**Kick-off: 4 cc class glow engine for sport model airplanes**

Club fliers who buy our airframes have to find an engine elsewhere. We want our own model airplane glow engine, sold bare, about 4,000 a year, at a works cost of no more than 45 euros.

**Performance.** It must give 0.55 kW at 16,000 rpm from no more than 4.5 cc, the limit of the clubs' class. It should idle at 3,000 rpm or less and survive bursts to 17,000 rpm in a dive. Closing the throttle must stop it. Mass is 320 g at most, without silencer and propeller.

**What it must fit**
- The mount has two beams 31 mm apart, drilled for four M3 screws on 38 mm across by 15 mm along.
- The bulkhead stands 26 mm behind the centre of those holes.
- The cowl allows 72 mm above the shaft's centreline, and 46 mm to the side away from the silencer.
- Our silencer bolts to a flat face 18 mm from the cylinder's axis, with two M3 screws 35 mm apart.
- Moulded propellers have a 1/4 inch hole and hubs 8 to 14 mm thick. Owners' nuts are 1/4-28.
- Fuel is methanol with about 18% oil, through tube of 2.5 mm bore. Plugs are the usual 1/4-32.
- The throttle servo turns up to 90 degrees and can push 30 N at the link.

**In the field.** The owner sets the full-power mixture with bare fingers while the engine runs, and the idle mixture separately with a screwdriver. Both must stay put under vibration.

**Who makes it.** We are a small shop that casts and machines light alloy. The volume pays for casting dies, but not for heading or sintering tools. The foundry keeps one general-purpose aluminium melt. One fitter builds every engine, so nothing may need lapping by hand.

---

**What 0.55 kW asks of 4 cc**

At 16,000 rpm, 0.55 kW is 0.33 N m. A four-stroke at the full 4.5 cc would need a mean pressure of 9.2 bar (550 W / (4.5 cc x 133 firings a second)), and valve gear that runs at 16,000 rpm. A two-stroke fires every turn. With 18 mm bore and 16 mm stroke it has 4.07 cc and needs 5.1 bar. A 19 mm bore would give 4.54 cc and break the class limit.

I assume a peak of 40 bar. On the 18 mm bore that is 1,020 N, the load that sizes the drive.

**Letting the mixture in without touching the bulkhead**

A carburettor behind the crankcase gives a short path. But the case's rear face is 16.7 mm behind the cylinder axis, and a 13.8 mm barrel behind it would reach 30.5 mm, with the bulkhead at 26. So the mixture enters through the hollow crankshaft, ahead of the cylinder.

A slot in the 11.93 mm journal, its floor 3.2 mm from the axis, spans 115 degrees. The 7 mm inlet spans another 71, so the intake is open for 186 degrees. The slot opens about 37 mm2 into the 8 mm passage, more than the 6 mm throat's 28, of which the spray bar across it leaves about 14.

The slot lies 25.5 mm ahead of the cylinder. An upright intake there would stand about 1 mm from the fins, so the carburettor leans forward 20 degrees.

**Height, rod and ports**

A 40 mm rod would reduce side load, but puts the plug's tip 75 mm above the shaft, over the 72 allowed. With 29 mm the tip is at 64.1 mm. At bottom dead centre the skirt then clears the counterweight by 0.3 mm, so a 28 mm rod would collide.

The exhaust port's top edge is 33.5 mm above the shaft and the side transfers' is 32.1. That gives 152 and 128 degrees of opening. The side transfers aim 30 degrees away from the exhaust and the boost port 55 degrees upward, so the charge loops under the head. The whole pattern is turned 50 degrees from the shaft line, which lets the piston pin's ends run on the walls between ports.

**A seal without lapping**

The piston's wall is 1 mm thick, too thin for a ring groove, so the piston is ringless and the liner's bore narrows upward by 1 in 400. The foundry's melt is A380; a high-silicon alloy would grow less, but is not to be had here. From cold to about 200 C at the piston and 180 C at the liner, A380 outgrows brass by 0.012 mm on the diameter. It would outgrow steel by about 0.037. The cold play at the top is 0.018 mm, so steel would seize. Brass keeps 0.003 in the tightest pair, which a piston 10 C hotter uses up, so temperatures must be measured and the play reset before release.

The liner is turned, honed and nickel plated. Pistons are fine turned and paired with liners in 0.003 mm classes, which replaces lapping.

**Drive line**

The rod's load overhangs the bearings. Taken about the front one, the rear carries 1,020 x 42.5 / 30 = 1,445 N and the front about 425 N. Hence a 12 x 24 x 6 mm bearing behind and a 10 x 19 x 5 in front. Their life has yet to be worked out.

The crankpin is 4.97 mm. With 3 mm from the web to the rod's middle it bends at 254 MPa, about 450 at its root radius. That is a swing of ±225, and case-hardened 16MnCr5 endures about ±500. The 7075 rod is milled from bar, because forging tools don't pay, and runs on pressed bronze bushes.

Two flats turn the aluminium drive washer. The nut squeezes propeller, drive washer, thrust washer and front inner ring against the shaft's shoulder, so no clamp load crosses the balls. At 8 N m the nut pulls about 6,300 N, or 123 MPa on the drive washer's 51 mm2 seat.

**Castings that carry the cost aim**

The 45 euros rule out a separate cylinder bolted to a crankcase. One A380 die casting carries lugs, fins, silencer face and bearing seats, and is then machined. It needs four slides, draft on fins and lugs, and stock on the seats. A380 also keeps the largest pieces light; cast iron is 2.7 times as dense. The head, rear cover and carburettor body are die castings too.

Six M2.5 screws hold the head. Each carries 172 N of gas load, or 51 MPa. The liner's flange stands 0.5 mm above the deck, so all the clamping goes through the gasket.

**One lever for air and fuel**

A steel rotor with a 6 mm cross hole turns in an 11 mm bore. It needs about 66 degrees to shut, and 75 are provided, inside the servo's 90. A ball-ended screw in a slanted slot shifts it 1.25 mm inward as it closes. A helical groove would do the same, but a straight slot needs only one plain cutter.

The shift slides a 2.5 mm hole in the rotor over the tapered nose of the idle valve, so fuel falls with air. From 60 degrees on, the hole runs over the valve's parallel 2.49 mm bar and all but shuts the fuel off.

The full-power needle tapers 1 in 6 in a 1 mm seat, on a 0.5 mm pitch. A spring finger clicks into 36 grooves on its knob, one every 10 degrees. Straight out sideways, the needle would reach 47.7 mm from the shaft line, over the 46 allowed, so it is raked 45 degrees to the rear. The idle valve is held by the friction of its O-rings.

The throttle arm is moulded in glass-filled nylon. The small brass and steel pieces are turned from bar.

**Bought parts**

These are the bearings (clearance C3), thrust washer, dowel, standard screws, O-rings, glow plug with its washer, the nipple's fibre washer and a ball that plugs a drilling.

**Order of assembly**

1. Press both bearings and the dowel into the warmed case, then push the crankshaft in from the rear.
2. Lower the bushed rod through the cylinder onto the crankpin. Add the piston, and push the pin with its pads in through the hole in the back of the cylinder.
3. Slide the liner over the piston, notch on the dowel. Fit gasket, head and plug, then the rear cover.
4. Build the carburettor aside and fix it with two cross screws.
5. Add thrust washer, drive washer, propeller washer and nut.

**Check against the brief**

- Displacement: met, 4.07 cc.
- 0.55 kW at 16,000 rpm, and idle at 3,000: to be tested. If the throat's 14 mm2 chokes it, throat and rotor must grow.
- Bursts to 17,000 rpm: to be tested. The 4.7 g piston then pulls about 150 N on its pin bosses, under 10 MPa of shear.
- Stopping on closed throttle: to be tested; the air path closes and the fuel path all but closes.
- Mass: met by tally, 260 to 285 g of 320; to be weighed.
- Mount: met. The case is 30 mm wide between the beams, with 3.3 mm holes on 38 x 15.
- Bulkhead: met. The cover's screw heads end at 22.9 mm.
- Cowl: met, 64.1 mm up and 41.4 mm sideways with the needle three turns open.
- Silencer, plug and fuel tube: met, with the face at 18 mm, holes 35 mm apart, a 1/4-32 thread and a 3.8 mm barb.
- Propellers: met, for hubs up to about 16 mm.
- Servo: swing met at 75 degrees. 30 N in the arm's outer hole, 13 mm out, presses the edges of its flats at about 68 MPa; to be tested.
- Mixture settings: both controls are there, the knob 35 mm behind the propeller; holding under vibration is to be tested.
- Works cost: not costed; castings, machining and bought parts must be priced. The one-piece case, the ringless piston and the straight slot serve it.

Weak spots still open:
- The A380 piston has cold play where a high-silicon one could be a tight fit, so it will wear sooner. I have yet to ask if high-silicon pistons may be bought in.
- The cover gasket is card. Engines for sale need fuel-proof sheet, so it must change before release.
- The idle preset is calculated and needs the bench. At the extremes of fit and fuel, part throttle may run lean; then the nose's taper or fit must change.
- Only 1.4 mm of metal lies under the piston's pin hole. If bursts crack it, the skirt's hollow must be shallower.
- The rear bearing's tight seat takes up some of its play, so C3 bearings are a must.

design.py (build123d, millimetres) builds the pieces and their assembly, and ends with product, the parts list, where each made piece names the folder of its shop programs. Its other words: bodies: what moves as one, the first standing still; joins: how the copies of a body hold; joints: a tree, each at 0 in the pose drawn; after: joints that move first; holds_by: the pair that keeps a setting, or hand, or load; stops: copies that meet at the end of a range; loops: pins that close a linkage; order: each copy with the way it comes from, and how far; show: about six seconds of the product at work; stands: false if it is held, hung or bolted down; mounted: what a wall, door or bench holds; comes_out: pulls right out; bends: pressed aside as the other moves; yearly: how many are made in a year; spec: the ratings, loads, sizes and flows of such a product; tolerances: datums, sizes and fits that matter, by piece. Part 1 of 2:

FILE: design.py
"""Model airplane glow engine: 4 cc two-stroke, intake through the crankshaft."""
from math import asin, atan, cos, degrees, radians, sin, tan

from build123d import *

# Engine sizes run from the crank's centre: x to the rear, z up the cylinder, the exhaust at +y.
# A turned profile is a list of (diameter, place along the axis[, corner radius]).

# Crank drive
BORE, THROW = 18, 8
ROD_L, PIN_D, EYE_D, EYE_W, BUSH_D, SHANK_L, SHANK_T, OIL_D = 29, 5, 8.6, 5.4, 6.5, 18, 3, 1
PLAY, TIGHT, PUSH = 0.03, 0.03, 0.005  # running, press and push fits
BUSH_BORE, OIL_GROOVE = PIN_D + 0.01, (BUSH_D - 0.3, 1.2)  # the bore closes to size when pressed in; the groove joins the oil holes
PIN_Z = THROW + ROD_L
CROWN, SKIRT, TOP_LAND = 7.5, 8.5, 1.5  # above and below the piston pin; the hot top land is relieved
PISTON_D = BORE - 0.02  # A380 outgrows the brass liner when hot, so it gets this room where a high-silicon piston is pinched cold
MATCH_BAND = (-0.006, 0.006)  # piston and bore are graded within it, and paired in classes of 0.003
PISTON = [(0, -SKIRT), (PISTON_D, -SKIRT), (PISTON_D, CROWN - TOP_LAND), (BORE - 0.08, CROWN), (0, CROWN)]
SKIRT_BORE, SKIRT_DEEP, POCKET_DEEP, POCKET_R, BOSS_GAP, BOSS_W = 16, 4.6, 14, 1.6, 6.2, 7.6
PIN_L, PIN_BORE, PAD_BORE = 15.2, 3, 1.6  # a hook through the pads draws the pin
PAD = [(PAD_BORE, -2), (2.7, -2), (PIN_BORE + 0.06, -1.7), (PIN_BORE + 0.06, 0), (4.8, 0), (4.8, 0.7), (4.2, 1), (PAD_BORE, 1)]

# Shaft line
TIP_X, THREAD_X, NUT_X, DRIVE_X, SHOULDER_X, NOSE_X, REAR_X = -77, -60, -65.6, -53, -46, -45, 16.7
PROP_D, PROP_PITCH = 6.35, 25.4 / 28  # 1/4-28 UNF propeller thread
FRONT_BEARING, REAR_BEARING = (10, 19, 5, 13), (12, 24, 6, 15.8)  # 6800 and 6901, clearance C3: bore, outside, width, inner ring
FRONT_SEAT_X, REAR_SEAT_X, CHAMBER_X, CHAMBER_D = NOSE_X + 5, -15.5, -9.5, 25
FRONT_SEAT_D, REAR_SEAT_D = FRONT_BEARING[1] - 0.015, REAR_BEARING[1] - 0.02  # fitted in the warmed case; they grip to about 100 C
SEAT_BAND = (-0.01, 0)  # keeps the smallest outer ring tight
WEB_X, WEB_BACK, WEB_D, CRANKPIN_END, ROOT_R = -9.1, -3, 24.4, 2.9, 0.5
WEB_STOP = CHAMBER_X + 0.15  # the front bearing locates the shaft; the rear one floats on it
WEB_CUT = [(13, -0.6), (7, -0.6, 4.2), (2.3, 11.3, 3)]  # the counterweight balances the big end and 30% of what goes up and down
CRANKPIN = [(PIN_D - PLAY + 2 * ROOT_R + 0.2, WEB_BACK), (PIN_D - PLAY, WEB_BACK, ROOT_R), (PIN_D - PLAY, CRANKPIN_END)]
FLAT_D, FLAT_AF, FLAT_X = 9, 7, -52.2  # the drive washer slips over two flats
SHAFT_AF = FLAT_AF - 0.1  # room for the scatter of the milled flats; the round between them centres the washer
PASSAGE_D, PASSAGE_L = 8, 27
WINDOW_X, WINDOW_L, WINDOW_FLOOR, WINDOW_LEAD = -25.5, 8, 3.2, 47  # intake opens 40 deg after bottom, shuts 46 after top
FRONT_JOURNAL, VALVE_JOURNAL, REAR_JOURNAL = FRONT_BEARING[0] - PUSH, REAR_BEARING[0] - 0.07, REAR_BEARING[0] - PUSH
JOURNALS = [(FRONT_JOURNAL - 0.4, SHOULDER_X), (FRONT_JOURNAL, SHOULDER_X + 0.4), (FRONT_JOURNAL, FRONT_SEAT_X), (VALVE_JOURNAL - 0.2, FRONT_SEAT_X), (VALVE_JOURNAL, FRONT_SEAT_X + 0.2),
            (VALVE_JOURNAL, REAR_SEAT_X - 0.5), (REAR_JOURNAL, REAR_SEAT_X - 0.3), (REAR_JOURNAL, WEB_STOP)]
SHAFT = [(0, TIP_X), (5, TIP_X), (PROP_D, TIP_X + 0.7), (PROP_D, FLAT_X), (FLAT_D - 0.6, FLAT_X), (FLAT_D - PLAY, FLAT_X + 0.5), (FLAT_D - PLAY, SHOULDER_X),
         *JOURNALS, (15, WEB_STOP), (15, WEB_X), (WEB_D, WEB_X), (WEB_D, WEB_BACK), (0, WEB_BACK)]
THRUST_D, THRUST_T = 13, 0.5  # the nut clamps propeller, drive washer, thrust washer and front inner ring against the shaft's shoulder
DRIVE_D, DRIVE_BACK, DRIVE_RECESS, TOOTH_PITCH, TOOTH_DEEP, TOOTH_ROWS = 24, NOSE_X - THRUST_T, 12, 1.25, 0.4, 19
DRIVE_RELIEF = (FRONT_BEARING[0] + 0.2, SHOULDER_X - 0.3)  # clears the journal's end
DRIVE = [(0, DRIVE_X + 0.5), (DRIVE_RECESS - 1, DRIVE_X + 0.5), (DRIVE_RECESS, DRIVE_X), (DRIVE_D, DRIVE_X), (DRIVE_D, -51), (20, -51), (20, -49.4),
         (DRIVE_D, -48.4), (DRIVE_D, DRIVE_BACK - 0.3), (DRIVE_D - 0.6, DRIVE_BACK), (DRIVE_RELIEF[0], DRIVE_BACK), DRIVE_RELIEF, (0, DRIVE_RELIEF[1])]
PROP_WASHER = [(6.5, 0), (13.5, 0), (19.6, 1.1), (20, 1.4), (20, 2.3), (19.6, 2.5), (6.5, 2.5)]
NUT_AF, NUT_H = 10, 5

# Crankcase
CASE_R, COLUMN_R, COLUMN_X, JACKET_R, DECK_Z = 15, 14.8, -12.9, 14.3, 46.5
CASE = [(0, NOSE_X), (24, NOSE_X), (25, -38, 1), (18, -37.4, 1.5), (20, -18.7, 1.5), (28, -18.2, 1.8), (28.4, -11.9),
        (2 * CASE_R, -11.6, 0.5), (2 * CASE_R, REAR_X), (0, REAR_X)]
CASE_BORE = [(0, NOSE_X), (19.8, NOSE_X), (FRONT_SEAT_D, NOSE_X + 0.4), (FRONT_SEAT_D, FRONT_SEAT_X), (16.5, FRONT_SEAT_X), (16.5, FRONT_SEAT_X + 1), (12, FRONT_SEAT_X + 1),
             (12, REAR_SEAT_X - 0.8), (20.5, REAR_SEAT_X - 0.8), (20.5, REAR_SEAT_X), (REAR_SEAT_D, REAR_SEAT_X), (REAR_SEAT_D, CHAMBER_X - 0.3),
             (REAR_SEAT_D + 0.6, CHAMBER_X), (CHAMBER_D, CHAMBER_X), (CHAMBER_D, REAR_X), (0, REAR_X)]
FIN_W, FIN_SIDE_R, FIN_CORNER_R = 35, 32.5, 4.5
FIN_Z, FIN_PITCH, FIN_ROOT, FIN_TIP, FIN_EDGE_R, FULL_FINS, HALF_FINS = 45.5, 2.5, 1.4, 1, 0.4, 5, 3
LUG_L, LUG_W, LUG_H, MOUNT, MOUNT_D = 26, 46, 5.2, (15, 38), 3.3  # beam mount for M3
EXHAUST_Y, EXHAUST, EAR_SPAN, EAR_D = 18, (1.5, 30.5), 35, 3.2  # silencer flange for two M3 screws
EXHAUST_MOUTH, EXHAUST_WINDOW = (27, 6), (9.4, 5)
COVER_SCREWS, COVER_EAR = 21, 13.3
HEAD_SCREW_R, SCREW_D, SCREW_PITCH, SCREW_HOLE = 14, 2.5, 0.45, 2.7
HEAD_TAP, COVER_TAP = (7.6, 8.8), (5.4, 6.6)
CHANNEL_D, CHANNEL_R, CHANNEL_Z, BORE_FOOT = 12, 7.2, (12.5, 33), 6  # transfer channels
ACCESS_D = 5.5  # the piston pin's way in
DOWEL_D, DOWEL_BORE, DOWEL_L, DOWEL_R, DOWEL_Z = 1, 0.6, 4, 12, 42.4  # the liner's dowel: a spring pin, closed up in its drilled hole and shut in by the head

# Liner and head
LINER_D, FLANGE_D, LINER_Z, FLANGE_Z, LINER_TOP, PORT_TURN = 21, 24, 16, 45, 47, 50
TAPER, GAUGE_Z = 1 / 400, PIN_Z + CROWN - TOP_LAND - 1  # the bore narrows upward, and has its nominal size at this height
TAPERED_BORE = [(BORE + TAPER * (GAUGE_Z - z), z) for z in (LINER_TOP, LINER_Z + 0.8)]
LINER = [(BORE + 0.8, LINER_Z), (LINER_D - 0.6, LINER_Z), (LINER_D - PLAY, LINER_Z + 0.6), (LINER_D - PLAY, FLANGE_Z), (FLANGE_D - 0.1, FLANGE_Z),
         (FLANGE_D - 0.1, LINER_TOP), *TAPERED_BORE]
# Loop scavenging: the side transfers aim 30 degrees away from the exhaust, and the boost port up the far wall. Turn, offset, rake, width, height, z
PORTS = {"exhaust": (0, 0, 0, 10, 4.5, 31.25), "front transfer": (60, 4, 0, 7, 3.6, 30.3), "rear transfer": (-60, -4, 0, 7, 3.6, 30.3), "boost": (180, 0, 55, 7, 3.4, 28.8)}
PORT_R, NOTCH_W, NOTCH_R = 1.6, DOWEL_D + 0.3, DOWEL_R - DOWEL_D / 2 - 0.2
HEAD_GASKET, HEAD_GASKET_BORE, COVER_GASKET = 0.2, BORE + 0.1, 0.3
HEAD_Z, SQUISH_Z, PLATE_Z, SEAT_Z, PLUG_Z, HEAD_TOP = LINER_TOP + HEAD_GASKET, 45, 51.1, 51.9, 53, 59.5
HEAD_GROOVE = (33, 48.6, 49.8)  # root diameter, from, to
HEAD_FINS, HEAD_FIN_PITCH, OUTER_FIN_Y, PLUG_WELL, SCREW_WELL = 8, 3.2, 13.5, 14, 5
PLUG_D, PLUG_PITCH, PLUG_WASHER = 6.35, 25.4 / 32, 0.7  # 1/4-32 UNEF glow plug
BOWL = [(12, SQUISH_Z), (10.8, 47.4, 2), (PLUG_D, 48.2)]

# Rear cover
COVER_X, COVER_BACK, COVER_END, COVER_FLAT = REAR_X + COVER_GASKET, 20.4, 3.3, (11.8, 10)
COVER_BOSS = [(0, COVER_END), (CHAMBER_D - 1.2, COVER_END), (CHAMBER_D - 0.05, COVER_END + 0.6), (CHAMBER_D - 0.05, COVER_X), (0, COVER_X)]
COVER_HOLLOW = [(0, 5.5), (18.6, 5.5, 1.5), (20, COVER_BACK), (0, COVER_BACK)]

# Carburettor: sizes run from the throat's centre, z up the intake, y along the rotor
LEAN, BLOCK_TOP, BLOCK_BOTTOM, BLOCK_KINK, INTAKE_TOP = 20, 7.6, -7, -2, 16
BLOCK = [(BLOCK_BOTTOM, -7.8, 7.9, 17.7), (BLOCK_KINK, -9.6, 8.3, 18), (7.2, -8, 8, 17.6), (BLOCK_TOP, -7.7, 7.7, 17)]  # z, front, rear, width
SPIGOT_D, SPIGOT_END, THROAT_D, RETAINER_Z, PAD_Y = 12, -16.3, 6, -12.8, 8.1
RETAINER, INLET_D = (3.5, 0.6), 7  # thread of the retaining screws, and the passage down to the shaft
SOCKET_D, SOCKET_FLOOR, RING_SEAT = 16, SPIGOT_END - 0.3, (14.8, 0.95)  # floor and seat
INTAKE = [(0, INTAKE_TOP), (13.5, INTAKE_TOP), (13.9, BLOCK_TOP, 0.6), (15.2, BLOCK_TOP), (15.2, 0), (0, 0)]
FUNNEL = [(12.6, INTAKE_TOP), (THROAT_D, 6.8)]
ROTOR_D, BORE_MOUTH, BORE_FLOOR, CONE_END = 11, 12.5, -7.8, -27
BARREL = [(0, BORE_MOUTH), (13.4, BORE_MOUTH), (13.8, 8), (13.8, -8), (13.4, -12.3, 0.5), (10, -12.5), (10, -13.5), (7, CONE_END + 0.2, 0.5), (0, CONE_END)]
IDLE_BORES, IDLE_LEAD_IN = [(5.6, -12), (4.6, -21.6)], (6.2, 0.5)  # a chamfer and a drill's cone lead the O-rings in
THROTTLE_SWING, THROTTLE_LEAD, GUIDE_Y, GUIDE_X = 75, 6, 7.5, 10
GUIDE_BALL, GUIDE_NECK, BALL_X = 2, 1.7, 4.7  # a ball tip fits the straight slot as closely as a plain one fits a helical groove
ARM_Y, TENON_D, TENON_AF, TENON_L, ARM_TURN = 17.7, 6.5, 5, 2, 225
ROTOR = [(0, -6.3), (10.4, -6.3), (ROTOR_D - PLAY, -6), (ROTOR_D - PLAY, 14.4), (10.4, 14.7), (8, 14.7), (8, ARM_Y),
         (TENON_D, ARM_Y), (TENON_D, ARM_Y + TENON_L), (0, ARM_Y + TENON_L)]
SHIFT = THROTTLE_LEAD * THROTTLE_SWING / 360
SLOT_TURN, SLOT_Y, SLOT_W, SLOT_FLOOR = 90 + THROTTLE_SWING / 2, GUIDE_Y + SHIFT / 2, GUIDE_BALL + PLAY, 2.5
SLOT_SLANT = degrees(atan(SHIFT / (2 * BALL_X * sin(radians(THROTTLE_SWING / 2)))))
SLOT_L = ROTOR_D * sin(radians(THROTTLE_SWING / 2) + asin(GUIDE_NECK / ROTOR_D)) / cos(radians(SLOT_SLANT))
HUB_D, HUB_H, ARM_T, ARM_HOLES = 8.8, 5.9, 1.6, (10, 13)
ARM_WEB, ARM_TAP = 1.5, (5.4, 6.6)
GUIDE_SLOT, IDLE_SLOT = (1, 1), (1, 0.7)  # screwdriver slots: width, depth
GUIDE = [(0, BALL_X - GUIDE_X), (GUIDE_NECK, BALL_X - GUIDE_X), (GUIDE_NECK, -4.4), (3, -3.9), (3, -0.9), (2.3, -0.9), (2.3, 0), (5, 0), (5, 1.7), (4.4, 2), (0, 2)]
# Fuel leaves the spray bar's open end through a ring gap between its tapered nose and a square-edged hole in the rotor, the same at every turn of the valve
GROOVE_W, FINE = 1.4, 0.5  # O-ring groove for a cord of 1, and the carburettor's fine pitch
ENTRY_D, METER_D, METER_Y, METER_END = 4, 2.5, 3.2, 6.5  # the rotor's holes
IDLE_GAP, IDLE_TURN = 0.2, 60  # the collar's way to the shut rotor, and the throttle's angle at which the hole reaches the nose's root
NOSE_ROOT, COLLAR_Y = METER_Y - THROTTLE_LEAD * IDLE_TURN / 360, ROTOR[0][1] - SHIFT - IDLE_GAP
BAR_D, BAR_END, BAR_BORE, BAR_DEEP, FEED_D, FEED_Y = METER_D - 0.01, METER_Y - 0.1, 1.5, 15.9, 1.2, -12.3  # the spray bar slides into the hole as a spool, and cannot wedge
NOSE_L, NOSE_TAPER = 0.7, 1 / 10
NOSE = [(2, BAR_END), (BAR_D - NOSE_TAPER * NOSE_L, NOSE_ROOT + NOSE_L), (BAR_D, NOSE_ROOT)]
IDLE_END, IDLE_THREAD, IDLE_RINGS = CONE_END + FINE * 240 / 360, (-21.8, -26), ((4, -9.8), (3, -19.4))  # rings: bore, place
IDLE = [(0, BAR_END), *NOSE, (BAR_D, COLLAR_Y), (5.4, COLLAR_Y), (5.4, -11.3), (3, -11.3), (3, -18), (4.4, -18), (4.4, -20.8),
        (3.2, -20.8), (3.2, IDLE_THREAD[0]), (4, IDLE_THREAD[0]), (4, IDLE_THREAD[1] + 0.3), (3.3, IDLE_THREAD[1]), (3.3, IDLE_END), (0, IDLE_END)]
IDLE_RANGE = [round(360 * gap / FINE) for gap in (IDLE_BORES[0][1] - IDLE[6][1], IDLE_GAP)]  # its collar meets the body, or the shut rotor

# Needle: sizes run along its axis from the rotor's
HOLDER_SEAT, HOLDER_AF, HEX_L, HOLDER_D, HOLDER_END, KNOB_Z, KNOB_END, KNOB_D = 12, 8, 2, 6.7, 23, 23.4, 33, 7.2
HOLDER_TIP, HOLDER_BORE, HOLDER_STEP, HOLDER_TAP, HOLDER_DRILL, HOLDER_MOUTH, SEAT_D = 8.8, 4.6, 16.4, 3.95, 4.8, 5.2, 1  # the boss has room for 4 to 5 turns of thread
HOLDER = [(0, HOLDER_TIP), (5.3, HOLDER_TIP), (6, HOLDER_TIP + 0.35), (6, HOLDER_SEAT - 0.9), (5.3, HOLDER_SEAT - 0.9), (5.3, HOLDER_SEAT), (9.4, HOLDER_SEAT),
          (9.4, HOLDER_SEAT + HEX_L), (HOLDER_D, HOLDER_SEAT + HEX_L), (HOLDER_D, HOLDER_END - 0.2), (HOLDER_D - 0.4, HOLDER_END), (0, HOLDER_END)]
SEAT = HOLDER_SEAT - HOLDER_DRILL - (6 - FINE - SEAT_D) / 2 / tan(radians(59))  # where the drill's cone meets the seat hole
NEEDLE_THREAD, NEEDLE_RING, SET_SCREW_Z, WIRE_HOLE = (9.6, 15.8), (3, 18.6), 30.8, (1.6, 5)
NEEDLE_TAPER = 1 / 6  # full power at about 1.5 turns open, and a rich start at 2 to 2.5
NEEDLE_CONE = [(SEAT_D + NEEDLE_TAPER * z, SEAT + z) for z in (-1.5, 2.4)]
NEEDLE = [(0, NEEDLE_CONE[0][1]), *NEEDLE_CONE, (NEEDLE_CONE[1][0], NEEDLE_THREAD[0] - 0.7), (3, NEEDLE_THREAD[0]), (3, NEEDLE_THREAD[1]),
          (2.3, NEEDLE_THREAD[1]), (2.3, 17), (HOLDER_BORE - 0.1, 17), (HOLDER_BORE - 0.1, KNOB_Z), (KNOB_D - 1.4, KNOB_Z), (KNOB_D, KNOB_Z + 0.7),
          (KNOB_D, KNOB_END - 0.4), (KNOB_D - 0.8, KNOB_END), (0, KNOB_END)]
NEEDLE_BOSS, KNURLS, KNOB_GROOVE, SET_SCREW_TAP = 9, 36, (6.6, 30, 30.4), (4.2, 5.2)  # groove: root diameter, from, to
STRIP_T, SLEEVE_D, SLEEVE_L, FINGER_W = 0.25, HOLDER_D - 0.3, 6, 1.8
SLEEVE = [(FINGER_W / 2, -42, 1), (FINGER_W / 2, -120, SLEEVE_D / 2), (0.5, 0, 0)]  # flat, bend and inside radius, from the finger round one side
FINGER = [(SLEEVE_L + 0.4, 45, 1), (1.5, -90, 1), (0.25, 30, 1), (3.5, 0, 0)]
FINGER_FREE = 2  # degrees by which its hump is bent further than it sits
TOOTH_L, TOOTH_TIP = 3.3, 0.1  # the finger slopes down to a point that clicks into each groove of the knurl; hard strip takes no crease
NIPPLE_AF, NIPPLE_BORE, NIPPLE_WASHER, NIPPLE_BOSS, NIPPLE_THREAD = 5, 1.4, 1, 6, (3.5, 0.6)
NIPPLE = [(0, -4.5), (2.7, -4.5), (3.5, -4.1), (3.5, -1), (2.7, -1), (2.7, 0), (5.9, 0), (5.9, 2), (3, 2), (3, 5), (3.8, 5), (3.4, 7.4), (2.6, 8), (0, 8)]  # for 2.5 mm fuel tube
NIPPLE_TAP, NIPPLE_DRILL, CROSS_Z, CROSS_D, CROSS_L = 5.1, 6.1, -4.6, 1.45, 9.5
WASHER_SET = 0.04  # the nipple beds into its fibre washer

# Places
ENGINE = Pos(0, 0, CASE_R)
ALONG_X, ALONG_Y = Plane.YZ.location, Plane.ZX.location
CARB = Pos(-32.6, 0, 25) * Rot(0, -LEAN, 0)
LEVEL = Rot(0, LEAN, 0)  # the engine's directions, seen from the carburettor
NEEDLE_RAKE, NIPPLE_RAKE, NEEDLE_ROOT, NIPPLE_FACE = -45, -35, (0, -14.7), (13.9, -15.6)
NEEDLE_AXIS = LEVEL * Pos(*NEEDLE_ROOT) * Rot(0, 0, NEEDLE_RAKE) * ALONG_X
NIPPLE_AXIS = LEVEL * Pos(*NIPPLE_FACE) * Rot(0, 0, NIPPLE_RAKE) * ALONG_X
CROSS_AXIS = NIPPLE_AXIS * Pos(NIPPLE_BOSS / 2, 0, CROSS_Z) * ALONG_X
GUIDE_AXIS = Pos(GUIDE_X, GUIDE_Y) * ALONG_X
PORT_PLACES = {name: Rot(0, 0, turn) * Pos(BORE / 2, side, z) * Rot(0, rake, 0) * ALONG_X for name, (turn, side, rake, _, _, z) in PORTS.items()}
HEAD_SCREWS = [(HEAD_SCREW_R * cos(radians(a)), HEAD_SCREW_R * sin(radians(a))) for a in range(30, 360, 60)]
COVER_HOLES = [(a * COVER_SCREWS / 2, b * COVER_SCREWS / 2) for a, b in ((1, 1), (-1, 1), (-1, -1), (1, -1))]
UP, DOWN, CUT = (Align.CENTER, Align.CENTER, Align.MIN), (Align.CENTER, Align.CENTER, Align.MAX), Mode.SUBTRACT


def outline(points, plane=Plane.XY):
    """A face through (u, v[, corner radius])."""
    with BuildSketch(plane) as sketch:
        Polygon(*[p[:2] for p in points], align=None)
        for u, v, radius in (p for p in points if len(p) == 3):
            fillet(sketch.vertices().sort_by_distance((u, v))[0], radius)
    return sketch.sketch


def mirrored(points):
    """Completes a half outline about its v axis."""
    return points + [(-u, *rest) for u, *rest in points[::-1] if u]


def turned(profile, place=Pos()):
    with BuildPart() as part:
        revolve(outline([(d / 2, *rest) for d, *rest in profile], Plane.XZ))
    return place * part.part


def ring(bore, outside, start, end, place=Pos()):
    return turned([(bore, start), (outside, start), (outside, end), (bore, end)], place)


def drilled(d, depth, place=Pos()):
    """A blind hole down from z = 0, with the drill's point."""
    return turned([(0, 1), (d, 1), (d, -depth), (0, -depth - d / 2 / tan(radians(59)))], place)


def tapped(d, pitch, depth, drill_depth, place=Pos()):
    return ring(0, d, 1, -depth, place) + drilled(d - pitch, drill_depth, place)


def hexagon(across_flats, start, end):
    with BuildPart() as part:
        with BuildSketch(Plane.XY.offset(start)):
            RegularPolygon(across_flats / 2, 6, major_radius=False)
        extrude(amount=end - start)
    return part.part

def two_flats(d, across_flats, plane):
    with BuildSketch(plane) as sketch:
        Circle(d / 2)
        Rectangle(across_flats, d + 1, mode=Mode.INTERSECT)
    return sketch.sketch


def ring_groove(root, at):
    return ring(root, root + 4, at - GROOVE_W / 2, at + GROOVE_W / 2)


def fin_outline(z, inset=0):
    """The bowed square of head and fins."""
    with BuildSketch(Plane.XY.offset(z)) as sketch:
        Circle(FIN_W)
        for side in PolarLocations(FIN_SIDE_R - FIN_W / 2, 4).local_locations:
            with Locations(side):
                Circle(FIN_SIDE_R - inset, mode=Mode.INTERSECT)
        fillet(sketch.vertices(), FIN_CORNER_R - inset)
    return sketch.sketch


def cover_outline(x):
    with BuildSketch(Plane.XY.offset(x)) as sketch:
        Circle(CASE_R - 0.2)
        RectangleRounded(2 * COVER_EAR, 2 * COVER_EAR, 2.8)
    return sketch.sketch


def case_fin(front=-FIN_W, rear=FIN_W, far=FIN_W):
    """One fin, tapered from the parting; the lower ones are cropped."""
    half = [(0, FIN_ROOT / 2), (FIN_W / 2 + 1, FIN_TIP / 2), (FIN_W / 2 + 1, -FIN_TIP / 2), (0, -FIN_ROOT / 2)]
    with BuildPart() as fin:
        extrude(fin_outline(0), FIN_ROOT, both=True)
        extrude(outline([(front, far), (front + 0.4, -16), (front + 0.4, -FIN_W), (rear - 0.8, -FIN_W), (rear, far)]), FIN_ROOT, both=True, mode=Mode.INTERSECT)
        if not far:
            fillet([e for e in fin.edges().filter_by(Axis.Z) if e.center().Y < -1 and not front + 1 < e.center().X < rear - 1], 3)
        extrude(outline(mirrored(half), Plane.YZ), FIN_W, both=True, mode=Mode.INTERSECT)
        fillet([e for e in fin.edges() if abs(e.center().Z) > FIN_TIP / 4 and abs(e.center().Y) > 0.01], FIN_EDGE_R)
    return fin.part


def crankcase_body():
    """The outside of the crankcase, parted at y = 0."""
    with BuildPart() as side:  # what both sides share
        extrude(outline([(-LUG_L / 2 - 0.2, 13), (LUG_L / 2 + 0.2, 13), (LUG_L / 2, LUG_W / 2, 1.5), (-LUG_L / 2, LUG_W / 2, 1.5)]), LUG_H + 1)
        split(bisect_by=Plane((0, MOUNT[1] / 2, LUG_H), z_dir=(0, tan(radians(1)), 1)), keep=Keep.BOTTOM)
        fillet(side.faces().sort_by(Axis.Z)[-1].edges().filter_by(lambda e: e.center().Y > 14), 1)
        with BuildPart() as rib:
            extrude(outline([(-38.5, 5), (-12.5, 5), (-12.5, 17.2), (-38.5, 11)]), 3)
            extrude(outline([(0, 0), (20, 0.3), (20, 1.9), (0, 2.2)], Plane.YZ), 40, both=True, mode=Mode.INTERSECT)
            fillet(rib.edges().sort_by(SortBy.LENGTH)[-2:], 0.5)
        with BuildSketch(Plane(CARB * Pos(0, 2, RETAINER_Z - 3) * ALONG_Y)):  # pad of the retaining screw
            SlotOverall(13.6, 7.6)
            with Locations((-3.8, 0)):
                Rectangle(6, 7.6)
        extrude(amount=PAD_Y - 2, taper=3)
        with BuildPart() as ears:  # bosses of the cover screws
            extrude(outline([(1, -COVER_EAR - 0.2), (COVER_EAR, -COVER_EAR, 2.8), (COVER_EAR, COVER_EAR, 2.8), (1, COVER_EAR + 0.2)], Plane.YZ.offset(7.2)), REAR_X - 7.2, (1, 0, 0))
            fillet(ears.faces().sort_by(Axis.X)[0].edges().filter_by(lambda e: e.center().Y > 2), 2.6)
        mirror(about=Plane.XZ)
    with BuildPart() as column:
        Cylinder(COLUMN_R, CHANNEL_Z[1] + 2, align=UP)
        extrude(outline([(COLUMN_X, 0), (COLUMN_X + 0.4, 16), (-16, 16), (-16, -16), (COLUMN_X + 0.4, -16)]), 40, both=True, mode=CUT)
        with Locations((-3.1, -15.3, LUG_H + 1)):
            Cylinder(1.1, 20, align=UP, mode=CUT)
        with BuildPart():  # name plate, left blank
            with BuildSketch(Plane.XZ.offset(10)):
                with Locations((2.6, 17.8)):
                    RectangleRounded(9.2, 14.6, 1)
            extrude(amount=6, taper=2)
            Cylinder(COLUMN_R + 0.4, 30, align=UP, mode=Mode.INTERSECT)
    ear, high = EAR_SPAN / 2 + 3.7, 4.8
    flange = outline(mirrored([(12, high, 5), (ear, 3.1, 3.6), (ear, -3.1, 3.6), (12, -high, 5)]), Plane((EXHAUST[0], 0, EXHAUST[1]), (1, 0, 0), (0, 1, 0)))
    with BuildPart() as case:
        add([turned(CASE, ALONG_X), column.part, side.part, ring(0, SOCKET_D, -26, BLOCK_BOTTOM, CARB)])
        for web in ([(-38.5, -5), (-38.5, -11), (-11.8, -CASE_R), (-11.8, -5)], [(-39, 5), (-39, 12), (-38, 13.4), (-33, 13.4), (-33, 5)],
                    [(-12, 29), (-16.2, 29), (-20.5, 16), (-23, 16), (-23, 5), (-12, 5)]):
            extrude(outline(web, Plane.XZ), 1.2, both=True)
        extrude(flange, EXHAUST_Y, (0, 1, 0), taper=1.2)
        with BuildPart() as stub:  # the ears' rounded ends
            extrude(-flange.face(), 2.5, (0, -1, 0), taper=3)
            fillet(stub.faces().sort_by(Axis.Y)[0].edges(), 0.8)
        with BuildSketch(Plane.XY.offset(FIN_Z - (FULL_FINS - 1) * FIN_PITCH - 0.3)) as jacket:
            Circle(JACKET_R)
            add(outline(mirrored([(14.5, 9.4, 2.3), (15, 0), (14.5, -9.4, 2.3)])))
            with PolarLocations(HEAD_SCREW_R, 2, 90):
                Circle(2.4)
        extrude(amount=DECK_Z - jacket.sketch.center().Z)
        with BuildPart():  # closes the gap between the flange and the fin over it
            extrude(fin_outline(FIN_Z - (FULL_FINS - 1) * FIN_PITCH), -2.2)
            split(bisect_by=Plane.ZX.offset(-2.5))
        full, half = case_fin(), case_fin(COLUMN_X, 16, 0)
        add([Pos(0, 0, FIN_Z - n * FIN_PITCH) * (full if n < FULL_FINS else half) for n in range(FULL_FINS + HALF_FINS)])
    return case.part


def exhaust_passage():
    mouth = Plane((EXHAUST[0], EXHAUST_Y, EXHAUST[1]), (1, 0, 0), (0, 1, 0))
    with BuildPart() as passage:
        for depth, (width, height), shift in ((0, EXHAUST_MOUTH, (0, 0)), (-5, (EXHAUST_MOUTH[0] - 2.5, 5.5), (0, -0.1)), (-7, EXHAUST_WINDOW, (3.2, -0.4)), (-15, [v - 0.8 for v in EXHAUST_WINDOW], (3.2, -0.4))):
            with BuildSketch(mouth.offset(depth)):
                with Locations(shift):
                    RectangleRounded(width, height, 1.5)
        loft(ruled=True)
    return passage.part


def make_crankcase():
    with BuildPart() as case:
        add(crankcase_body())
        add([turned(CASE_BORE, ALONG_X), exhaust_passage(), ring(0, LINER_D, BORE_FOOT, FLANGE_Z), ring(0, FLANGE_D, FLANGE_Z, DECK_Z)], mode=CUT)
        with PolarLocations(CHANNEL_R, 3, PORT_TURN + 90, 270):
            add(ring(0, CHANNEL_D, *CHANNEL_Z), mode=CUT)
        with Locations(*HEAD_SCREWS):
            add(tapped(SCREW_D, SCREW_PITCH, *HEAD_TAP, Pos(0, 0, DECK_Z)), mode=CUT)
        add([tapped(SCREW_D, SCREW_PITCH, *COVER_TAP, ALONG_X * Pos(*p, REAR_X)) for p in COVER_HOLES], mode=CUT)
        add([drilled(DOWEL_D, DECK_Z - DOWEL_Z + 0.5, Rot(0, 0, PORT_TURN) * Pos(DOWEL_R, 0, DECK_Z)), ring(0, ACCESS_D, 0, FIN_W, Pos(0, 0, PIN_Z) * ALONG_X)], mode=CUT)
        with GridLocations(*MOUNT, 2, 2):
            Cylinder(MOUNT_D / 2, 3 * LUG_H, mode=CUT)
        add([ring(0, EAR_D, -3, EXHAUST_Y, Pos(EXHAUST[0] + s * EAR_SPAN / 2, 0, EXHAUST[1]) * ALONG_Y) for s in (1, -1)], mode=CUT)
        add([ring(0, SPIGOT_D, SOCKET_FLOOR, 0, CARB), ring(0, RING_SEAT[0], BLOCK_BOTTOM - RING_SEAT[1], 0, CARB), ring(0, INLET_D, -25, 0, CARB),
             ring(0, RETAINER[0] + 0.2, -PAD_Y, PAD_Y, CARB * Pos(0, 0, RETAINER_Z) * ALONG_Y)], mode=CUT)
    return case.part


def head_body():
    """Plate, fins and seats of the head, parted at the plate's middle."""
    with BuildPart() as plate:
        extrude(fin_outline((HEAD_Z + PLATE_Z) / 2), (PLATE_Z - HEAD_Z) / 2, taper=2)
        mirror(about=Plane.XY.offset((HEAD_Z + PLATE_Z) / 2))
    with BuildPart() as head:
        extrude(fin_outline(PLATE_Z, 0.3), HEAD_TOP - PLATE_Z + 1, (0, 0, 1), taper=2.5)
        with Locations((0, 0, HEAD_TOP - 150)):
            Cylinder(150, FIN_W, rotation=(90, 0, 0), mode=Mode.INTERSECT)
        fillet(head.faces().sort_by(Axis.Z)[-1].edges(), 1.5)
        with BuildPart(mode=Mode.INTERSECT):
            with BuildSketch(Plane.YZ):
                with GridLocations(HEAD_FIN_PITCH, 0, HEAD_FINS, 1):
                    Polygon(*mirrored([(0.82, PLATE_Z), (0.6, HEAD_TOP + 1)]), align=None)
            extrude(amount=FIN_W, both=True)
            with GridLocations(FIN_W, 5 * HEAD_FIN_PITCH, 2, 2):  # these fins end at the corner screws
                Box(FIN_W - 2 * HEAD_SCREWS[0][0], HEAD_FIN_PITCH, 2 * HEAD_TOP + 4, mode=CUT)
            with BuildPart():  # keeps a wall where these screws' wells cut into the next fin
                with Locations(*[(*p, PLATE_Z) for p in HEAD_SCREWS]):
                    Cone(SCREW_WELL / 2 + 0.9, SCREW_WELL / 2 + 0.6, HEAD_TOP + 1 - PLATE_Z, align=UP)
                Box(FIN_W, 3 * HEAD_FIN_PITCH, 2 * HEAD_TOP + 4, mode=Mode.INTERSECT)
            with BuildPart():  # thick outer fins
                extrude(outline(mirrored([(12.2, PLATE_Z), (10.4, HEAD_TOP - 0.4, 1.5)]), Plane.XZ.offset(OUTER_FIN_Y - 1)), 6, (0, -1, 0))
                split(bisect_by=Plane((0, -OUTER_FIN_Y, PLATE_Z), z_dir=(0, -1, -tan(radians(1.5)))))
                mirror(about=Plane.XZ)
        add(plate.part)
        add(turned([(0, PLATE_Z), (PLUG_WELL + 1.4, PLATE_Z), (PLUG_WELL + 1, PLUG_Z), (0, PLUG_Z)]))
        with Locations(*HEAD_SCREWS):
            add(ring(0, SCREW_WELL + 0.8, PLATE_Z, SEAT_Z))
    return head.part


def make_head():
    with BuildPart() as head:
        add([head_body(), ring(0, BORE - 0.05, SQUISH_Z, HEAD_Z)])
        add([turned([(0, SQUISH_Z), *BOWL, (PLUG_D, PLUG_Z), (PLUG_WELL, PLUG_Z), (PLUG_WELL, HEAD_TOP + 1), (0, HEAD_TOP + 1)]),
             ring(HEAD_GROOVE[0], 2 * FIN_W, *HEAD_GROOVE[1:])], mode=CUT)
        with Locations(*[(*p, HEAD_TOP + 1) for p in HEAD_SCREWS]):
            CounterBoreHole(SCREW_HOLE / 2, SCREW_WELL / 2, HEAD_TOP + 1 - SEAT_Z)
    return head.part


def cover_flat():
    """Clears the piston at the bottom of its stroke."""
    high, end = COVER_FLAT
    with BuildPart() as flat:
        extrude(outline([(high - 0.2, COVER_END - 2), (high, end), (CASE_R, end + 1), (CASE_R, COVER_END - 2)], Plane.YZ), 8, both=True)
    return flat.part


def cover_flange():
    with BuildPart() as flange:
        extrude(cover_outline(COVER_X), COVER_BACK - COVER_X, taper=1.5)
    return flange.part


def make_cover():
    with BuildPart() as cover:
        add([cover_flange(), turned(COVER_BOSS)])
        add([turned(COVER_HOLLOW), cover_flat()], mode=CUT)
        with Locations(*COVER_HOLES):
            Cylinder(SCREW_HOLE / 2, COVER_BACK, align=UP, mode=CUT)
    return cover.part


def make_cover_gasket():
    with BuildPart() as gasket:
        extrude(cover_outline(0), COVER_GASKET)
        Hole(CHAMBER_D / 2)
        with Locations(*COVER_HOLES):
            Hole(SCREW_HOLE / 2)
    return gasket.part


def make_head_gasket():
    return ring(HEAD_GASKET_BORE, FLANGE_D, 0, HEAD_GASKET)


def make_liner():
    with BuildPart() as liner:
        add(turned(LINER))
        for name, (*_, width, height, _) in PORTS.items():
            with BuildSketch(Plane(PORT_PLACES[name])):
                RectangleRounded(width, height, PORT_R)
            extrude(amount=6, both=True, mode=CUT)
        with Locations((NOTCH_R + 1, 0, LINER_TOP)):
            Box(2, NOTCH_W, 6, mode=CUT)
    return liner.part


def piston_pocket():
    """The hollow round the two pin bosses."""
    with BuildSketch(Plane.XY.offset(-SKIRT)) as sketch:
        Circle(SKIRT_BORE / 2)
        with GridLocations(BOSS_GAP + BORE, 0, 2, 1):
            Rectangle(BORE, BOSS_W, mode=CUT)
        fillet([v for v in sketch.vertices() if abs(v.X) > BOSS_GAP], POCKET_R)
    return sketch.sketch


def make_piston():
    with BuildPart() as piston:
        add(turned(PISTON))
        add([ring(0, SKIRT_BORE, -SKIRT, SKIRT_DEEP - SKIRT), ring(0, PIN_D, -BORE, BORE, ALONG_X)], mode=CUT)
        extrude(piston_pocket(), POCKET_DEEP, mode=CUT)
    return piston.part


def make_piston_pin():
    with BuildPart() as pin:
        Cylinder((PIN_D - PLAY) / 2, PIN_L)
        chamfer(pin.edges().filter_by(GeomType.CIRCLE), 0.2)
        Hole(PIN_BORE / 2)
    return pin.part


def rod_outline():
    with BuildSketch() as sketch:
        Polygon(*mirrored([(2.8, 0), (2.2, ROD_L)]), align=None)
        with Locations((0, 0), (0, ROD_L)):
            Circle(EYE_D / 2)
        fillet([v for v in sketch.vertices() if 2 < v.Y < ROD_L - 2], 3.5)
    return sketch.sketch


def make_rod():
    with BuildPart() as rod:
        extrude(rod_outline(), EYE_W / 2, both=True)
        with Locations(*[(0, ROD_L / 2, s * (SHANK_T / 2 + 1)) for s in (1, -1)]):
            Box(EYE_D, SHANK_L, 2, mode=CUT)
        for y, way in ((0, -1), (ROD_L, 1)):
            add([ring(0, BUSH_D, -EYE_W, EYE_W, Pos(0, y)), ring(0, OIL_D, 0, way * EYE_D, Pos(0, y) * ALONG_Y)], mode=CUT)
    return rod.part


def make_bush():
    with BuildPart() as bush:
        Cylinder((BUSH_D + TIGHT) / 2, EYE_W)
        chamfer(bush.edges().sort_by(Axis.Z)[-1], 0.2)
        Hole(BUSH_BORE / 2)
        chamfer(bush.edges().group_by(Axis.Z)[0].sort_by(SortBy.RADIUS)[0], ROOT_R)  # faces the web, and clears the crankpin's root
        add([ring(OIL_GROOVE[0], EYE_D, -OIL_GROOVE[1] / 2, OIL_GROOVE[1] / 2), ring(0, OIL_D, 0, BUSH_D, ALONG_Y)], mode=CUT)
    return bush.part


def make_crankshaft():
    with BuildPart() as shaft:
        add([turned(SHAFT), turned([(0, WEB_X), (CRANKPIN[0][0], WEB_X), *CRANKPIN, (0, CRANKPIN_END)], Pos(0, THROW))])
        add(drilled(PASSAGE_D, PASSAGE_L, Pos(0, 0, WEB_BACK)), mode=CUT)
        extrude(outline(mirrored([(WEB_CUT[0][0], WEB_D), *WEB_CUT]), Plane.XY.offset(WEB_BACK)), WEB_BACK - WEB_STOP, (0, 0, -1), mode=CUT)
        for side in (1, -1):
            with Locations((side * (SHAFT_AF / 2 + 1), 0, SHOULDER_X)):
                Box(2, FLAT_D, SHOULDER_X - FLAT_X, align=DOWN, mode=CUT)
        with BuildSketch(Plane(Rot(0, 0, -WINDOW_LEAD) * Pos(0, WINDOW_FLOOR + 3, WINDOW_X) * ALONG_X)):
            RectangleRounded(6, WINDOW_L, 1)
        extrude(amount=7, both=True, mode=CUT)
    return shaft.part


def make_drive_washer():
    with BuildPart() as washer:
        add(turned(DRIVE))
        extrude(two_flats(FLAT_D, FLAT_AF, Plane.XY.offset(DRIVE_X)), 10, mode=CUT)
        for turn in (45, -45):
            with BuildSketch(Plane.XZ.rotated((0, 0, turn))):
                with GridLocations(TOOTH_PITCH, 0, TOOTH_ROWS, 1):
                    Polygon(*mirrored([(0, DRIVE_X + TOOTH_DEEP), (TOOTH_DEEP + 0.1, DRIVE_X - 0.1)]), align=None)
            extrude(amount=DRIVE_D, both=True, mode=CUT)
    return washer.part


def make_prop_washer():
    return turned(PROP_WASHER)


def make_nut():
    with BuildPart() as nut:
        add(hexagon(NUT_AF, 0, NUT_H))
        add(turned([(PROP_D, 0), (NUT_AF - 0.2, 0), (NUT_AF + 1.8, 0.58), (NUT_AF + 1.8, NUT_H - 0.58), (NUT_AF - 0.2, NUT_H), (PROP_D, NUT_H)]), mode=Mode.INTERSECT)
    return nut.part

def carb_body():
    """The outside of the carburettor, without its spigot."""
    with BuildPart() as block:
        for z, front, rear, width in BLOCK:
            with BuildSketch(Plane.XY.offset(z)):
                with Locations(((front + rear) / 2, 0)):
                    RectangleRounded(rear - front, width, 0.6)
        loft(ruled=True)
        extrude(outline([(-10, -1), (-9.05, -1), (-8.1, 4), (-8.05, 7), (-10, 7)], Plane.XZ), 6, both=True, mode=CUT)  # name plate, left blank
    with BuildPart() as rib:
        extrude(outline([(0, -12), (6.4, -12), (5.2, CONE_END + 1.1), (3.1, CONE_END + 0.3), (0, CONE_END + 0.3)], Plane.XZ), 0.85, both=True)
        fillet(rib.edges().filter_by(lambda e: e.center().X > 4 and abs(e.center().Y) > 0.5 and e.center().Z < -13), 0.5)
    with BuildPart() as body:
        add([block.part, turned(BARREL, ALONG_Y), turned(INTAKE), ring(0, 5.5, -4, 0, GUIDE_AXIS)])
        add([ALONG_Y * Rot(0, 0, turn) * rib.part for turn in (0, 180, 270)])
        add([ring(0, NEEDLE_BOSS, 2, HOLDER_SEAT, NEEDLE_AXIS), ring(0, NIPPLE_BOSS, -11, 0, NIPPLE_AXIS)])
        extrude(outline([(0, -11), (0, -25.6), (5.2, -25.6), (11.2, -19.6), (11.8, -17.5), (6, -11)], Plane(LEVEL)), 1.5, (0, 0, 1), both=True)
    return body.part


def make_carb_body():
    with BuildPart() as body:
        add([carb_body(), turned([(0, SPIGOT_END), (SPIGOT_D - 0.8, SPIGOT_END), (SPIGOT_D - 0.05, SPIGOT_END + 0.4), (SPIGOT_D - 0.05, BLOCK_BOTTOM), (0, BLOCK_BOTTOM)])])
        add(turned([(0, INTAKE_TOP), *FUNNEL, (THROAT_D, SPIGOT_END), (0, SPIGOT_END)]), mode=CUT)
        for d, end in [(ROTOR_D, BORE_FLOOR), IDLE_BORES[1], (4, CONE_END)]:
            add(ring(0, d, end, BORE_MOUTH, ALONG_Y), mode=CUT)
        d, end = IDLE_BORES[0]
        add([drilled(d, -end, ALONG_Y), turned([(0, BORE_FLOOR), (IDLE_LEAD_IN[0], BORE_FLOOR), (d, BORE_FLOOR - IDLE_LEAD_IN[1]), (0, BORE_FLOOR - IDLE_LEAD_IN[1])], ALONG_Y)], mode=CUT)
        add([ring(0, RETAINER[0], -PAD_Y, PAD_Y, Pos(0, 0, RETAINER_Z) * ALONG_Y), ring(0, 3, -6, 0, GUIDE_AXIS)], mode=CUT)
        add([tapped(6, FINE, HOLDER_TAP, HOLDER_DRILL, NEEDLE_AXIS * Pos(0, 0, HOLDER_SEAT)), ring(0, SEAT_D, 1, HOLDER_SEAT, NEEDLE_AXIS),
             tapped(*NIPPLE_THREAD, NIPPLE_TAP, NIPPLE_DRILL, NIPPLE_AXIS), drilled(CROSS_D, CROSS_L, CROSS_AXIS)], mode=CUT)
    return body.part


def make_rotor():
    with BuildPart() as rotor:
        add(turned(ROTOR))
        with Locations(Rot(0, 0, ARM_TURN) * Pos(0, 0, ARM_Y)):
            with GridLocations(0, TENON_AF + 2, 1, 2):
                Box(TENON_D, 2, TENON_L, align=UP, mode=CUT)
        add([ring(0, THROAT_D, -ROTOR_D, ROTOR_D, ALONG_X), ring(0, ENTRY_D, ROTOR[0][1], METER_Y), drilled(METER_D, METER_END, Rot(180, 0, 0)),
             tapped(3, FINE, *ARM_TAP, Pos(0, 0, ARM_Y + TENON_L))], mode=CUT)
        with BuildSketch(Plane(Rot(0, 0, SLOT_TURN) * Pos(SLOT_FLOOR, 0, SLOT_Y) * ALONG_X)):
            SlotOverall(SLOT_L, SLOT_W, SLOT_SLANT)
        extrude(amount=ROTOR_D, mode=CUT)
    return rotor.part


def make_arm():
    with BuildPart() as arm:
        add(turned([(3.2, 0), (HUB_D - 0.2, 0), (HUB_D, HUB_H - ARM_T), (HUB_D, HUB_H, 0.4), (6.2, HUB_H), (6, TENON_L + ARM_WEB), (3.2, TENON_L + ARM_WEB)]))
        with BuildPart() as blade:
            extrude(outline([(3.2, 2.9), (3.2, -2.9), (15.2, -2.15, 2.1), (15.2, 2.15, 2.1)], Plane.XY.offset(HUB_H - ARM_T)), ARM_T, (0, 0, 1))
            fillet(blade.edges().filter_by(Plane.XY).filter_by(lambda e: e.center().X > HUB_D / 2), 0.4)
        extrude(two_flats(TENON_D + 0.1, TENON_AF + 0.1, Plane.XY.rotated((0, 0, 90))), TENON_L, mode=CUT)
        with Locations(*[(r, 0) for r in ARM_HOLES]):
            Cylinder(0.8, HUB_H, align=UP, mode=CUT)
    return arm.part


def make_guide_screw():
    with BuildPart() as screw:
        add(turned(GUIDE))
        with Locations((0, 0, BALL_X - GUIDE_X)):
            Sphere(GUIDE_BALL / 2)
        with Locations((0, 0, GUIDE[-1][1])):
            Box(6, *GUIDE_SLOT, align=DOWN, mode=CUT)
    return screw.part


def make_idle_valve():
    with BuildPart() as valve:
        add(turned(IDLE))
        add([*(ring_groove(*groove) for groove in IDLE_RINGS), drilled(BAR_BORE, BAR_DEEP, Pos(0, 0, BAR_END))], mode=CUT)
        add(ring(0, FEED_D, 0, -3, Pos(0, 0, FEED_Y) * ALONG_X), mode=CUT)
        with Locations((0, 0, IDLE_END)):
            Box(6, *IDLE_SLOT, align=UP, rotation=(0, 0, 90), mode=CUT)
    return valve.part


def make_holder():
    with BuildPart() as holder:
        add(turned(HOLDER))
        add(hexagon(HOLDER_AF, 0, HOLDER_END), mode=Mode.INTERSECT)
        add([ring(0, 3, 0, HOLDER_END), drilled(HOLDER_BORE, HOLDER_END - HOLDER_STEP, Pos(0, 0, HOLDER_END))], mode=CUT)
        add(turned([(0, HOLDER_END - HOLDER_MOUTH / 2), (HOLDER_MOUTH, HOLDER_END), (0, HOLDER_END)]), mode=CUT)  # leads the O-ring in
    return holder.part


def make_needle():
    with BuildPart() as needle:
        add(turned(NEEDLE))
        with BuildSketch(Plane.XY.offset(KNOB_Z)):
            with PolarLocations(KNOB_D / 2, KNURLS):
                Rectangle(0.3, 0.3, 45)
        extrude(amount=KNOB_END - KNOB_Z, mode=CUT)
        add([ring_groove(*NEEDLE_RING), ring(KNOB_GROOVE[0], KNOB_D + 1, *KNOB_GROOVE[1:])], mode=CUT)
        add([drilled(*WIRE_HOLE, Pos(0, 0, KNOB_END)), tapped(3, FINE, *SET_SCREW_TAP, Pos(0, KNOB_D / 2, SET_SCREW_Z) * ALONG_Y)], mode=CUT)
    return needle.part


def strip(plane, steps):
    """The section of a bent strip that starts on top of the holder."""
    with BuildSketch(plane) as section:
        with BuildLine():
            end, way = Vector(0, (SLEEVE_D + STRIP_T) / 2), Vector(1, 0)
            for flat, angle, radius in steps:
                run = Line(end, end + way * flat)
                if angle:
                    run = JernArc(run @ 1, way, radius + STRIP_T / 2, angle)
                end, way = run @ 1, run % 1
        trace(line_width=STRIP_T)
    return section.sketch


def make_ratchet():
    with BuildPart() as ratchet:
        extrude(strip(Plane.XY, SLEEVE), SLEEVE_L, (0, 0, 1))
        mirror(about=Plane.YZ)
        extrude(strip(Plane.ZY, FINGER), FINGER_W / 2, both=True)
        tip = ratchet.faces().sort_by(Axis.Z)[-1]
        chamfer(tip.edges().sort_by(SortBy.LENGTH)[:2], (FINGER_W - TOOTH_TIP) / 2, TOOTH_L, reference=tip)
    return ratchet.part


def make_nipple():
    with BuildPart() as nipple:
        add(turned(NIPPLE))
        add(hexagon(NIPPLE_AF, -10, 10), mode=Mode.INTERSECT)
        Hole(NIPPLE_BORE / 2)
    return nipple.part


def make_pad():
    return turned(PAD)


# Bought parts
def make_plug():
    with BuildPart() as plug:
        add(hexagon(8, 0, 3.6))
        add(turned([(0, 0), (9.4, 0), (9.4, 3), (7.6, 3.6), (0, 3.6)]), mode=Mode.INTERSECT)
        add(turned([(0, -2), (3, -2), (3, -5.5), (5.6, -5.5), (PLUG_D, -5.1), (PLUG_D, 3.6), (7, 3.6), (7, 5, 0.8), (4.6, 5), (4.6, 4.5), (2.7, 4.5),
                    (2.7, 7.2), (2.1, 7.5), (2.8, 7.9), (2.8, 8.4), (2.1, 8.8), (2.8, 9.2), (2.8, 10.4, 0.4), (0, 10.4)]))
    return plug.part


def make_screw(d, length, head, high, socket=0):
    """A socket cap screw or, without a socket, a pan head with a cross recess."""
    with BuildPart() as screw:
        add(turned([(0, -length), (0.76 * d, -length), (d, 0.12 * d - length), (d, 0), (head, 0), (head, high, 0.25 if socket else high / 2), (0, high)]))
        if socket:
            add(hexagon(socket, high / 2, high), mode=CUT)
        for turn in () if socket else (45, -45):
            extrude(outline(mirrored([(0.2, high - 1.6), (d / 2, high)]), Plane.XZ.rotated((0, 0, turn))), 0.35, both=True, mode=CUT)
    return screw.part


def make_set_screw():
    with BuildPart() as screw:
        add(turned([(0, -3), (2.3, -3), (3, -2.64), (3, 0), (0, 0)]))
        add(hexagon(1.5, -1.2, 0), mode=CUT)
    return screw.part


def make_bearing(bore, outside, width, inner):
    return ring(bore, inner, 0, width), ring(inner + 0.1, outside, 0, width)


def make_o_ring(bore, cord):
    with BuildPart() as o_ring:
        Torus((bore + cord) / 2, cord / 2)
    return o_ring.part


shaft, carb = ENGINE * ALONG_X, ENGINE * CARB
big_end, small_end = shaft * Pos(0, THROW), shaft * Pos(0, PIN_Z)
barrel, raked, inlet = carb * ALONG_Y, carb * NEEDLE_AXIS, carb * NIPPLE_AXIS

if __name__ == "__main__":
    front_inner, front_outer = make_bearing(*FRONT_BEARING)
    rear_inner, rear_outer = make_bearing(*REAR_BEARING)
    bush, pad, retainer = make_bush(), make_pad(), make_screw(RETAINER[0], 5, 6, 2.3)
    head_screw, cover_screw = make_screw(SCREW_D, 12, 4.5, 2.5, 2), make_screw(SCREW_D, 8, 4.5, 2.5, 2)
    assembly = Compound(children=[
        ENGINE * make_crankcase(),  # Crankcase-1
        shaft * Pos(0, 0, NOSE_X) * front_outer,  # Front bearing outer ring-1
        shaft * Pos(0, 0, NOSE_X) * front_inner,  # Front bearing inner ring-1
        shaft * Pos(0, 0, REAR_SEAT_X) * rear_outer,  # Rear bearing outer ring-1
        shaft * Pos(0, 0, REAR_SEAT_X) * rear_inner,  # Rear bearing inner ring-1
        shaft * make_crankshaft(),  # Crankshaft-1
        shaft * Pos(0, 0, DRIVE_BACK) * ring(FRONT_BEARING[0] + 0.1, THRUST_D, 0, THRUST_T),  # Thrust washer-1
        shaft * make_drive_washer(),  # Drive washer-1
        shaft * Pos(0, 0, NUT_X) * make_prop_washer(),  # Propeller washer-1
        shaft * Pos(0, 0, NUT_X - NUT_H) * Rot(0, 0, 30) * make_nut(),  # Propeller nut-1
        big_end * make_rod(),  # Connecting rod-1
        *[place * bush for place in (big_end * Rot(0, 0, 180), small_end)],  # Rod bush
        ENGINE * Pos(0, 0, PIN_Z) * make_piston(),  # Piston-1
        small_end * make_piston_pin(),  # Piston pin-1
        *[small_end * Rot(turn, 0, 0) * Pos(0, 0, PIN_L / 2) * pad for turn in (0, 180)],  # Pin pad
        ENGINE * Rot(0, 0, PORT_TURN) * make_liner(),  # Liner-1
        ENGINE * Rot(0, 0, PORT_TURN) * Pos(DOWEL_R, 0, DOWEL_Z) * ring(DOWEL_BORE, DOWEL_D, 0, DOWEL_L),  # Dowel-1
        ENGINE * Pos(0, 0, LINER_TOP) * make_head_gasket(),  # Head gasket-1
        ENGINE * make_head(),  # Cylinder head-1
        *[ENGINE * Pos(*p, SEAT_Z) * head_screw for p in HEAD_SCREWS],  # Head screw
        ENGINE * Pos(0, 0, PLUG_Z) * ring(6.4, 8.8, 0, PLUG_WASHER),  # Plug washer-1
        ENGINE * Pos(0, 0, PLUG_Z + PLUG_WASHER) * make_plug(),  # Glow plug-1
        shaft * Pos(0, 0, REAR_X) * make_cover_gasket(),  # Cover gasket-1
        shaft * make_cover(),  # Rear cover-1
        *[shaft * Pos(*p, COVER_BACK) * cover_screw for p in COVER_HOLES],  # Cover screw
        carb * make_carb_body(),  # Carburettor body-1
        carb * Pos(0, 0, BLOCK_BOTTOM - RING_SEAT[1] / 2) * make_o_ring(SPIGOT_D, 1.2),  # Base ring-1
        *[carb * Rot(0, 0, turn) * Pos(0, PAD_Y, RETAINER_Z) * ALONG_Y * retainer for turn in (0, 180)],  # Retaining screw
        barrel * make_rotor(),  # Throttle rotor-1
        barrel * Rot(0, 0, ARM_TURN) * Pos(0, 0, ARM_Y) * make_arm(),  # Throttle arm-1
        barrel * Pos(0, 0, ARM_Y + TENON_L + ARM_WEB) * make_screw(3, 6, 5.6, 2.4),  # Arm screw-1
        carb * GUIDE_AXIS * make_guide_screw(),  # Guide screw-1
        barrel * make_idle_valve(),  # Idle valve-1
        barrel * Pos(0, 0, IDLE_RINGS[0][1]) * make_o_ring(IDLE_RINGS[0][0], 1),  # Inner valve ring-1
        barrel * Pos(0, 0, IDLE_RINGS[1][1]) * make_o_ring(IDLE_RINGS[1][0], 1),  # Outer valve ring-1
        raked * Rot(0, 0, 30) * make_holder(),  # Needle holder-1
        raked * Pos(0, 0, HOLDER_SEAT + HEX_L) * make_ratchet(),  # Ratchet spring-1
        raked * make_needle(),  # Needle-1
        raked * Pos(0, 0, NEEDLE_RING[1]) * make_o_ring(NEEDLE_RING[0], 1),  # Needle ring-1
        raked * Pos(0, KNOB_D / 2 - 0.3, SET_SCREW_Z) * ALONG_Y * make_set_screw(),  # Set screw-1
        inlet * ring(3.6, 5.8, 0, NIPPLE_WASHER),  # Nipple washer-1
        inlet * Pos(0, 0, NIPPLE_WASHER - WASHER_SET) * Rot(0, 0, 30) * make_nipple(),  # Fuel nipple-1
        carb * CROSS_AXIS * Pos(0, 0, -0.75) * Sphere(0.75),  # Plug ball-1
    ])


def at(place, x=0, y=0, z=0):
    return list((place * Pos(x, y, z)).position)


def way(place, length=1):
    return list(Plane(place).z_dir * length)
